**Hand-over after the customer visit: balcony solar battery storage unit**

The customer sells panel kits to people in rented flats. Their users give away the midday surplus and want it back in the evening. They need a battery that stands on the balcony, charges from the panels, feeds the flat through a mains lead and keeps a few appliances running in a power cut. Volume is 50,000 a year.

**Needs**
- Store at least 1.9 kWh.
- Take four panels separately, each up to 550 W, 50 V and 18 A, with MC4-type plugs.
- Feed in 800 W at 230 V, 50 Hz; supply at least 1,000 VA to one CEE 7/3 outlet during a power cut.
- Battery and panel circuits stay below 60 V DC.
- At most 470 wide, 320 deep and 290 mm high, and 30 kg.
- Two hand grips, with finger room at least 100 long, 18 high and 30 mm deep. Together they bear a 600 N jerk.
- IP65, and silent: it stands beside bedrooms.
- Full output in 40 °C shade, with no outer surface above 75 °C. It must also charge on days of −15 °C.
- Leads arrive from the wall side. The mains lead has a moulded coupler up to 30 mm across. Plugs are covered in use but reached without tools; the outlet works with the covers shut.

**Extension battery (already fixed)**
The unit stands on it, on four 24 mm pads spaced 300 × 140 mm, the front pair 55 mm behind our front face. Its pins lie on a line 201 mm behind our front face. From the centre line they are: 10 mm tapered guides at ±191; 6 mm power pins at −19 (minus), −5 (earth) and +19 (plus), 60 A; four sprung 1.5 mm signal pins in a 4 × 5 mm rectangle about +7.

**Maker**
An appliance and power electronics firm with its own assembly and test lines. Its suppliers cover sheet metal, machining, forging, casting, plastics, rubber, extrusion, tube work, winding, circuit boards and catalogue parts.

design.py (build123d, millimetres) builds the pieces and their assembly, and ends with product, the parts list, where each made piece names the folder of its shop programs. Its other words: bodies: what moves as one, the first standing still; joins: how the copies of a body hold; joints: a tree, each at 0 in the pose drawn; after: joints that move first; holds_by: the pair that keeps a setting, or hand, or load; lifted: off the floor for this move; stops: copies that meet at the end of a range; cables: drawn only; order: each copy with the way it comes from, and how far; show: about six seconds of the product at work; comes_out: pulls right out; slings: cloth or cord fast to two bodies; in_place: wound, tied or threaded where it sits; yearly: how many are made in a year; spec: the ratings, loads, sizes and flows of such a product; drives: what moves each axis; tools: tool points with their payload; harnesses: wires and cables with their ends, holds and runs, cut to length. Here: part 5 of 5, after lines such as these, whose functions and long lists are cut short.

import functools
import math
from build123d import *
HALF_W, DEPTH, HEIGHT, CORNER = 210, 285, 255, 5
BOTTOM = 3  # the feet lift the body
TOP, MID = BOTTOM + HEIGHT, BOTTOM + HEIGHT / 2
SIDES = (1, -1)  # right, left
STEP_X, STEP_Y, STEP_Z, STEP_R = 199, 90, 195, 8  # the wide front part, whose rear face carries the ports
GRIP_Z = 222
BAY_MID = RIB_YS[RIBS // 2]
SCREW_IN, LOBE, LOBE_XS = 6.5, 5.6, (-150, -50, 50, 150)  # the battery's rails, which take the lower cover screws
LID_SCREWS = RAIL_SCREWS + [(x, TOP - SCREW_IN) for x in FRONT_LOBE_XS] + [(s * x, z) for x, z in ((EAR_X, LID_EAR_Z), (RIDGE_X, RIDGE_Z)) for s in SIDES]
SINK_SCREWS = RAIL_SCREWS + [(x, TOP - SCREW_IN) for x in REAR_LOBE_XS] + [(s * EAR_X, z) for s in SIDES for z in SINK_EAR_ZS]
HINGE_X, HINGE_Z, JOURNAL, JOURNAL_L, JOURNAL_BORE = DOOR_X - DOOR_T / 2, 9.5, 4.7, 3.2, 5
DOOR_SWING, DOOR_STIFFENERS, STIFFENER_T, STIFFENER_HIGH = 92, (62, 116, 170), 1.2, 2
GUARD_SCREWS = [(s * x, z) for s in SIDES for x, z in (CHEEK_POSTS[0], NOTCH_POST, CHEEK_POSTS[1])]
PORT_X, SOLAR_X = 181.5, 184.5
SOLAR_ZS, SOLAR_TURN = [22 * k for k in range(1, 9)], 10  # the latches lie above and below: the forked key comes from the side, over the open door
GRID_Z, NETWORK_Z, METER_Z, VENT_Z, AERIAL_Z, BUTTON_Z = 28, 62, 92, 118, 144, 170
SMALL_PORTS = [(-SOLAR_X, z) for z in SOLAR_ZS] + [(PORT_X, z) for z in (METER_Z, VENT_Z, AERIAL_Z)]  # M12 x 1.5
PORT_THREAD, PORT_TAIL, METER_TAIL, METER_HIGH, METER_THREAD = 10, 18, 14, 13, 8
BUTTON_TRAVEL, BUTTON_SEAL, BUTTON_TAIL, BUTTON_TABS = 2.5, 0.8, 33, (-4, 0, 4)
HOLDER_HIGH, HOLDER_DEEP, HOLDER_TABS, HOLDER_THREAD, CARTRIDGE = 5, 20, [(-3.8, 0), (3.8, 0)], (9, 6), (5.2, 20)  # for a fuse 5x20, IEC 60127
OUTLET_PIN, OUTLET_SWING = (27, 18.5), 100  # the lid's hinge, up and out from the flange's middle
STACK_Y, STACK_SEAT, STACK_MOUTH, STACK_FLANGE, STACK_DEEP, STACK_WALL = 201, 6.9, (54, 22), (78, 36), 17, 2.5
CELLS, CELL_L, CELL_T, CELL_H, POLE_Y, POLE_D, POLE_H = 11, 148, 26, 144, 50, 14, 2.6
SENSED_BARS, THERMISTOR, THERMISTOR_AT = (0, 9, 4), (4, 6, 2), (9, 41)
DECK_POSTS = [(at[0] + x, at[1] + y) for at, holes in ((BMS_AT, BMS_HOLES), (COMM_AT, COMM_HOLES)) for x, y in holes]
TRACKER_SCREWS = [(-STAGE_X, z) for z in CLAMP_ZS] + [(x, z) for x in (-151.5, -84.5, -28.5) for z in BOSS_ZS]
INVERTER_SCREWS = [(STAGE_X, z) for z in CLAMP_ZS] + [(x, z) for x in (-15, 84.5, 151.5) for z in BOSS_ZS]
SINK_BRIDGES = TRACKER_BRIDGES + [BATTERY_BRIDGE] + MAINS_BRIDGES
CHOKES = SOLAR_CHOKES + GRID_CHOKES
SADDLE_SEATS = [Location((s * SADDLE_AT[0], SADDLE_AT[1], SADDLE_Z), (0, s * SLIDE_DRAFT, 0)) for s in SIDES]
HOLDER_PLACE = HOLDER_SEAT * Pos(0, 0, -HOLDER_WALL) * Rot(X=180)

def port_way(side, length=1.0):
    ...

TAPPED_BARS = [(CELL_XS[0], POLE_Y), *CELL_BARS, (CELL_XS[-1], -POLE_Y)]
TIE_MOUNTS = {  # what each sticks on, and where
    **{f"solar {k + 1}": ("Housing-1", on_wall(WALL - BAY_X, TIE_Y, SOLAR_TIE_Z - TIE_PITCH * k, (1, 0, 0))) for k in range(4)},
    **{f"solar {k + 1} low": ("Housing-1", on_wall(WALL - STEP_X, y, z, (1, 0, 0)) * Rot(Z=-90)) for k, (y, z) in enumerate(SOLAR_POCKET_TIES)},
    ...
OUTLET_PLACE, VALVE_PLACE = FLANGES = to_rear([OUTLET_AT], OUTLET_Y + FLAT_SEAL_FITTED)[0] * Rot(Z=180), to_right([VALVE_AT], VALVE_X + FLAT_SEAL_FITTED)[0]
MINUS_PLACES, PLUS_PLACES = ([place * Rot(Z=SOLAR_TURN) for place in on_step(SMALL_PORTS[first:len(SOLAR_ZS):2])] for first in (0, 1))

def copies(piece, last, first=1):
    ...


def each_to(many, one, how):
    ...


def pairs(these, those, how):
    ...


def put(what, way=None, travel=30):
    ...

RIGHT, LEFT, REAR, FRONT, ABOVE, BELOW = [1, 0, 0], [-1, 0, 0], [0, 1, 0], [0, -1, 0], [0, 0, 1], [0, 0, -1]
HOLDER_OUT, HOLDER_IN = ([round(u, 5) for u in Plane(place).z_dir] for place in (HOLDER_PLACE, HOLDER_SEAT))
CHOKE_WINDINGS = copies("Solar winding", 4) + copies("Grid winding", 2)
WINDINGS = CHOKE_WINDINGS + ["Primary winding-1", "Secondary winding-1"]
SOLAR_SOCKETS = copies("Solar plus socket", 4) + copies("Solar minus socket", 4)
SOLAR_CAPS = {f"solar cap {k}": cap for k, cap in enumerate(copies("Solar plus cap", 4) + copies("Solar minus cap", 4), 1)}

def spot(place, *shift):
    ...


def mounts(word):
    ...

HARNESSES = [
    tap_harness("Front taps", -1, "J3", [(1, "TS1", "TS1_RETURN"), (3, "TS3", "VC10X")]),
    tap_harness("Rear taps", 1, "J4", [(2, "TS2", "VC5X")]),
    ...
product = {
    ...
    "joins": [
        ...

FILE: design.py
        *pairs(copies("Cell bar", CELLS - 1), copies("Cell poles", CELLS - 1), "weld"),
        *pairs(copies("Cell bar", CELLS - 1), copies("Cell poles", CELLS, 2), "weld"),
        *pairs(copies("Terminal bar", 2), ["Cell poles-1", f"Cell poles-{CELLS}"], "weld"),
        *pairs(copies("Tap fuse", len(TAPPED_BARS)), ["Terminal bar-1", *copies("Cell bar", CELLS - 1), "Terminal bar-2"], "weld"),
        *pairs(copies("Thermistor", 3), [f"Cell bar-{k + 1}" for k in SENSED_BARS], "glue"),
        *pairs(copies("Tie mount", len(TIE_MOUNTS)), [host for host, place in TIE_MOUNTS.values()], "glue"),
        *pairs(copies("Clinch nut", 8), copies("Board terminal", 8), "press"),
        *pairs(copies("Board terminal", 8), ["Inverter board-1"] * 2 + ["Tracker board-1"] * 4 + ["Management board-1"] * 2, "solder"),
        *each_to(copies("Cut-off transistor", 8), "Management board-1", "solder"),
        ["Network jack-1", "Communication board-1", "solder"],
        *each_to(copies("Tracker transistor", 16) + WINDINGS[:4], "Tracker board-1", "solder"),
        *each_to(copies("Bridge transistor", 4) + copies("Mains transistor", 8) + WINDINGS[4:], "Inverter board-1", "solder"),
        # Windings are varnished to their cores and potted.
        *pairs(CHOKE_WINDINGS, copies("Choke core", len(CHOKES)), "glue"),
        *pairs(CHOKE_WINDINGS, copies("Choke base", len(CHOKES)), "glue"),
        *each_to(WINDINGS[-2:], "Bobbin-1", "glue"),
        ["Transformer core-1", "Transformer core-2", "glue"],
        *each_to(WINDINGS[:4] + ["Heat sink-1"], "Tracker potting-1", "glue"),
        *each_to(copies("Grid winding", 2) + ["Heat sink-1"], "Inverter potting-1", "glue"),
        *each_to(WINDINGS[-2:] + copies("Transformer core", 2) + ["Heat sink-1"], "Transformer potting-1", "glue"),
    ],
    "joints": [
        # Open, each door hangs on its cord, just clear of the floor.
        {"name": "right door", "type": "hinge", "on": "frame", "moves": "right door", "at": [HINGE_X, BAY_MID, HINGE_Z], "axis": REAR, "range": [0, DOOR_SWING], "holds_by": ["Magnet-3", "Magnet-1"]},
        {"name": "left door", "type": "hinge", "on": "frame", "moves": "left door", "at": [-HINGE_X, BAY_MID, HINGE_Z], "axis": FRONT, "range": [0, DOOR_SWING], "holds_by": ["Magnet-4", "Magnet-2"]},
        {"name": "outlet lid", "type": "hinge", "on": "frame", "moves": "outlet lid", "at": list((OUTLET_PLACE * Pos(0, *OUTLET_PIN)).position), "axis": RIGHT, "range": [0, OUTLET_SWING],
         "holds_by": ["Outlet-1", "Outlet lid-1"]},
        {"name": "button", "type": "slide", "on": "frame", "moves": "button", "at": [PORT_X, STEP_Y, BUTTON_Z], "axis": port_way(1, -1), "range": [0, BUTTON_TRAVEL]},
        *[{"name": name, "type": "slide", "on": "frame", "moves": name, "at": [PORT_X, STEP_Y, z], "axis": port_way(1), "range": [0, 20], "comes_out": True, "holds_by": grip}
          for name, z, grip in (("grid cap", GRID_Z, ["Port cap-1", "Grid port-1"]), ("network cap", NETWORK_Z, ["Port cap-2", "Network port-1"]))],
        *[{"name": name, "type": "slide", "on": "frame", "moves": name, "at": spot(place, 0, 0, 0), "axis": port_way(-1), "range": [0, 20], "comes_out": True, "holds_by": [cap, port]}
          for (name, cap), port, place in zip(SOLAR_CAPS.items(), SOLAR_SOCKETS, PLUS_PLACES + MINUS_PLACES)],
        {"name": "meter cap", "type": "screw", "on": "frame", "moves": "meter cap", "at": [PORT_X, STEP_Y, METER_Z], "axis": port_way(1), "pitch": 1, "range": [0, 360 * METER_THREAD], "comes_out": True},
        {"name": "fuse cap", "type": "screw", "on": "frame", "moves": "fuse cap", "at": list(HOLDER_PLACE.position), "axis": HOLDER_OUT, "pitch": 1, "range": [0, 360 * HOLDER_THREAD[1]], "comes_out": True,
         "after": {"right door": DOOR_SWING}},
        {"name": "stacking cap", "type": "slide", "on": "frame", "moves": "stacking cap", "at": [0, STACK_Y, BOTTOM], "axis": BELOW, "range": [0, 15], "comes_out": True, "lifted": True,
         "holds_by": ["Stacking cap-1", "Housing-1"]},
    ],
    "stops": [
        {"joint": "right door", "at": 0, "between": ["Magnet-3", "Magnet-1"]},
        {"joint": "left door", "at": 0, "between": ["Magnet-4", "Magnet-2"]},
        {"joint": "outlet lid", "at": 0, "between": ["Outlet lid-1", "Outlet-1"]},
    ],
    "slings": [["Door cord-1", "frame", "right door"], ["Door cord-2", "frame", "left door"]],
    "drives": [],  # nothing is driven
    "tools": [],  # nothing is carried
    # Supplies and loads, each with its harness:
    #   four solar inputs, 16 to 60 V, 20 A and 650 W each, fused and guarded against reversal on the tracker board: Solar 1 to 4
    #   battery, 35.2 V, 60 A: plus through the main fuse, minus through the management board's shunt and cut-off: Battery plus, Battery minus
    #   battery bus, 70 A: the bus links between tracker and inverter board; 60 A to the stacking contacts: Stack plus, Stack minus
    #   mains, 230 V, 5.2 A, behind the inverter board's relays: Grid with a slow 10 A fuse on the board, Outlet with a quick 6.3 A fuse in the right bay;
    #     the earth wires of Grid, Stack earth and Sink earth end on the housing, Outlet earth on the heat sink, and lid and guard are screwed to earthed metal on bare faces
    #   heater, 36 V, 2.8 A, fused and switched on the tracker board: Heater
    #   12 V, 1 A, from tracker and inverter board, and CAN: Tracker link, Inverter link, Management link, Stack signals
    #   inputs of the management board: Front taps and Rear taps, fused with 1 A on each bar, with the thermistors; Button
    #   lamp, meter port, aerial and network port on the communication board: Ports, Network
    "cables": [],
    "harnesses": HARNESSES,
    "order": [
        *[{"group": f"terminal {k}", "steps": [put(f"Board terminal-{k}"), put(f"Clinch nut-{k}", REAR if k <= 6 else BELOW)]} for k in range(1, 9)],
        {"group": "management", "steps": [
            put("Management board-1"),
            put(copies("Cut-off transistor", 8), ABOVE),
            *[put(f"@terminal {k}", ABOVE) for k in (7, 8)],
            put(copies("Thermal pad", 9, 8), ABOVE),
            put("Heat spreader-1", ABOVE),
            put(copies("Spreader screw", 4), BELOW)]},
        {"group": "communication", "steps": [put("Communication board-1"), put("Network jack-1", ABOVE)]},
        *[{"group": f"stud {k}", "steps": [put(f"Stud plate-{k}"), put(f"Terminal stud-{k}", BELOW)]} for k in (1, 2, 3)],
        {"group": "carrier", "steps": [put("Busbar carrier-1"), *[put(f"@stud {k}", ABOVE) for k in (1, 2, 3)]]},
        *[{"group": f"hoop {k}", "steps": [put(f"Strap-{k}"), put(f"Strap splice-{k}", LEFT)]} for k in (1, 2)],
        {"group": "battery", "steps": [
            put("End plate-2"),
            put("End insulator-2", RIGHT),
            *[step for k in range(1, CELLS + 1) for step in (put([f"Cell-{k}", f"Cell poles-{k}"], RIGHT), put(f"Cell pad-{k}" if k < CELLS else "End insulator-1", RIGHT))],
            put("End plate-1", RIGHT),
            put("Side insulator-1", FRONT),
            put("Side insulator-2", REAR),
            put("@hoop 2", BELOW, 60),
            put("@hoop 1", ABOVE, 60),
            put("@carrier", ABOVE),
            put(copies("Carrier screw", 4), ABOVE, 40),
            put(copies("Cell bar", CELLS - 1) + copies("Terminal bar", 2), ABOVE, 40),
            put(copies("Tap fuse", len(TAPPED_BARS)) + copies("Thermistor", 3), ABOVE),
            put("Heater-1", BELOW),
            put("Floor insulator-1", BELOW),
            put(copies("Skid", len(LOBE_XS)), BELOW),
            put("Barrier-1", ABOVE),
            put(["Fire capsule-1"] + mounts("deck"), ABOVE),
            put(mounts("plate"), RIGHT),
            put(copies("Barrier screw", 6), ABOVE, 40),
            put("@management", ABOVE),
            put("@communication", ABOVE),
            put(copies("Deck screw", len(DECK_POSTS)), ABOVE, 40),
            put(["Minus link-1", "Main fuse-1"], ABOVE),
            put(copies("Conical washer", 2) + ["Conical washer-13"], ABOVE),
            put(copies("Terminal nut", 2) + ["Terminal screw-7"], ABOVE)]},
        *[{"group": f"choke {k}", "steps": [put(f"Choke core-{k}"), {"put": [winding], "in_place": "wound"}, put(f"Choke base-{k}", FRONT)]}
          for k, winding in enumerate(CHOKE_WINDINGS, 1)],
        {"group": "transformer", "steps": [
            put("Bobbin-1"),
            {"put": WINDINGS[-2:], "in_place": "wound"},
            put("Transformer core-1", ABOVE),
            put("Transformer core-2", BELOW)]},
        # The magnetics are soldered to their boards, which hold them in the pockets while the resin is poured.
        {"group": "tracker", "steps": [
            put("Tracker board-1"),
            put(copies("Tracker transistor", 16), REAR),
            *[put(f"@terminal {k}", FRONT) for k in (3, 4, 5, 6)],
            *[put(f"@choke {k}", REAR) for k in (1, 2, 3, 4)]]},
        {"group": "inverter", "steps": [
            put("Inverter board-1"),
            put(copies("Bridge transistor", 4) + copies("Mains transistor", 8), REAR),
            *[put(f"@terminal {k}", FRONT) for k in (1, 2)],
            *[put(group, REAR) for group in ("@choke 5", "@choke 6", "@transformer")]]},

        {"group": "converter", "steps": [
            put("Heat sink-1"),
            put(copies("Choke pad", len(CHOKES)), FRONT, 70),
            put(copies("Thermal pad", len(SINK_BRIDGES)) + ["Mains insulator-1"], FRONT),
            put("@tracker", FRONT, 70),
            put("@inverter", FRONT, 70),
            put(copies("Board screw", len(TRACKER_SCREWS + INVERTER_SCREWS)), FRONT),
            {"put": ["Tracker potting-1", "Inverter potting-1", "Transformer potting-1"], "in_place": "poured"},
            put("Outlet gasket-1", REAR),
            put(["Outlet-1", "Outlet lid-1"], REAR, 60),
            put(copies("Outlet screw", 4), REAR, 40),
            put(copies("Bus link", 2), FRONT),
            put(copies("Conical washer", 10, 7) + ["Earth washer-5"], FRONT),
            put(copies("Terminal screw", 4) + ["Earth screw-5"], FRONT),
            put(copies("Door bush", 2) + ["Sink gasket-1"], FRONT)]},
        {"group": "stacking connector", "steps": [
            put("Stacking insulator-1"),
            put(copies("Insert", 4), BELOW),
            put(copies("Power contact", 3) + copies("Signal contact", 4), ABOVE)]},
        {"group": "lid", "steps": [
            put("Front lid-1"),
            put("Light guide-1", FRONT),
            put(["Lamp board-1", "Lid gasket-1"], REAR),
            put(copies("Lamp screw", 2), REAR)]},
        {"group": "front", "steps": [put("Front panel-1"), put("Lower strip-1", FRONT)]},
        *[{"group": f"door {k}", "steps": [put(f"Port door-{k}"), put(f"Magnet-{k + 2}", way)]} for k, way in ((1, LEFT), (2, RIGHT))],
        *[{"group": f"foot {k}", "steps": [put(f"Foot washer-{k}"), put(f"Foot-{k}", BELOW)]} for k in range(1, 5)],
        {"group": "fuse", "steps": [put("Fuse cap-1"), put("Outlet fuse-1", HOLDER_IN)]},
        {"group": "guard", "steps": [put("Fin guard-1"), put(copies("Grommet", 2), REAR)]},
        put("Housing-1"),
        *[put(f"@foot {k}", BELOW) for k in range(1, 5)],
        put(copies("Foot screw", 4), BELOW),
        put(["Magnet-1", "Outlet gasket-2", "Earth washer-6"], RIGHT, 60),
        put("Magnet-2", LEFT, 60),
        put(copies("Small port seal", len(SMALL_PORTS)) + copies("Large port seal", 2) + ["Button seal-1"], REAR, 160),
        *[{"put": ports, "path": [port_way(s, 36), [s * 60, 0, 0]]} for s, ports in (
            (-1, SOLAR_SOCKETS), (1, ["Grid port-1", "Network port-1", "Meter port-1", "Pressure vent-1", "Aerial-1"]), (1, ["Button body-1", "Button-1"]))],
        put(copies("Small port nut", len(SOLAR_ZS)), port_way(-1, -1), 100),
        put(copies("Small port nut", len(SMALL_PORTS), len(SOLAR_ZS) + 1) + copies("Large port nut", 2) + ["Button nut-1"], port_way(1, -1), 100),
        {"put": copies("Port cap", 2) + ["Meter cap-1"], "path": [port_way(1, 20), [60, 0, 0]]},
        {"put": list(SOLAR_CAPS.values()), "path": [port_way(-1, 20), [-60, 0, 0]]},
        put(f"Small port seal-{len(SMALL_PORTS) + 1}", HOLDER_OUT, 60),
        put("Fuse holder-1", HOLDER_OUT, 80),
        {"put": [f"Small port nut-{len(SMALL_PORTS) + 1}"], "path": [[30 * u for u in HOLDER_IN], [0, 60, 0]]},
        put("@fuse", HOLDER_OUT, 60),
        *[{"put": [f"{piece}-{k}"], "path": [list(Plane(seat).z_dir * 15), [s * 60, 0, 0]]} for k, (s, seat) in enumerate(zip(SIDES, SADDLE_SEATS), 1) for piece in ("Tie saddle", "Saddle screw")],
        put("Relief valve-1", RIGHT, 80),
        put(copies("Valve screw", 4) + ["Earth screw-6"], RIGHT, 60),
        {"put": ["Stacking gasket-1"], "path": [[0, 0, 15], [0, 60, 0]]},
        {"put": ["@stacking connector"], "path": [[0, 0, 15], [0, 60, 0]]},
        put(copies("Stacking screw", 4) + ["Stacking cap-1"], BELOW),
        *[{"put": mounts(word), "path": [[2 * u for u in way], [0, -220, 0]]} for word, way in (("solar", RIGHT), ("grid", LEFT))],
        put("Earth washer-3", REAR, 60),
        put(["Earth screw-3"] + copies("Dowel", 2), REAR, 60),
        put("@converter", REAR, 60),
        put(copies("Sink screw", len(SINK_SCREWS)), REAR, 80),
        put(copies("Earth washer", 2) + ["Earth washer-4"] + copies("Conical washer", 12, 11), FRONT, 220),
        put(copies("Earth screw", 2) + ["Earth screw-4"] + copies("Terminal screw", 6, 5), FRONT, 220),
        {"put": copies("Conical washer", 6, 4), "path": [[0, 0, 20], [0, -220, 0]]},
        {"put": copies("Terminal nut", 6, 4), "path": [[0, 0, 20], [0, -220, 0]]},
        put(copies("Pack rod", 4), FRONT, 190),  # set with a stud driver, they guide the battery in
        put("@battery", FRONT, 190),
        put(copies("Pack washer", 4), FRONT),
        put(copies("Pack nut", 4), FRONT),
        *[{"put": parts, "path": [[0, 0, 40], [0, -140, 0]]} for parts in (["Conical washer-3", "Conical washer-14"], ["Terminal nut-3", "Terminal screw-8"])],
        put("@lid", FRONT, 45),
        put(copies("Lid screw", len(LID_SCREWS)), FRONT, 40),
        *[put(f"{piece}-{k}", way, 40) for k, way in ((1, RIGHT), (2, LEFT)) for piece in ("Door cord", "Cord screw")],
        *[{"put": [f"@door {k}"], "path": [[0, -5, 0], [s * 40, 0, 0]]} for k, s in enumerate(SIDES, 1)],
        put("@front", FRONT),
        *[{"put": [f"Door screw-{k}"], "path": [[-s * 12, 0, 0], [0, 0, 18], [s * 60, 0, 0]]} for k, s in enumerate(SIDES, 1)],  # driven while the door is open
        put("@guard", REAR),
        put(copies("Guard screw", len(GUARD_SCREWS)), REAR),
    ],
    "show": [
        {"move": {"right door": DOOR_SWING, "left door": DOOR_SWING}, "seconds": 1.5},
        {"move": {"outlet lid": OUTLET_SWING, "grid cap": 20, "network cap": 20, **dict.fromkeys(SOLAR_CAPS, 20)}, "seconds": 1},
        {"move": {"button": BUTTON_TRAVEL}, "seconds": 0.4},
        {"light": True, "seconds": 0.6},
        {"move": {"button": 0, "outlet lid": 0, "grid cap": 0, "network cap": 0, **dict.fromkeys(SOLAR_CAPS, 0)}, "seconds": 1},
        {"move": {"right door": 0, "left door": 0}, "seconds": 1.5},
    ],
    "spec": {
        "size": [2 * HALF_W, DEPTH, TOP],
        "grams": 26000,
        "volts": 230, "amps": 5.2, "hz": 50, "watts": 1200, "ka": 1.5, "bil_kv": 4, "watts_lost": 125, "cooling": "AN", "ip": "IP65", "hot": {"Heater-1": 45},
        "swap": {"pull": ABOVE, "grip": "Housing-1", "live": False, "tools": False},  # switched off, it is lifted from an extension by its grips
        "loads": [{"on": "Housing-1", "newtons": 370, "way": ABOVE, "at": [s * STEP_X, BAY_MID, GRIP_Z]} for s in SIDES],  # the two grips bear 75 kg
        "mates": [
            ["Solar plus socket-1", "PV male"], ["Solar minus socket-1", "PV female"],
            ["Solar plus socket-4", "PV male"], ["Solar minus socket-4", "PV female"],
            ["Main fuse-1", "BS 88-4 LET"], ["Outlet fuse-1", "fuse 5x20"],
            ["Housing-1", "gland hole M12", [PORT_X, STEP_Y, VENT_Z], port_way(1)],
            ["Housing-1", "gland hole M20", [PORT_X, STEP_Y, GRID_Z], port_way(1)],
            ["Outlet-1", "CEE 7/3 socket"], ["Network port-1", "RJ45"],
        ],
    },
}
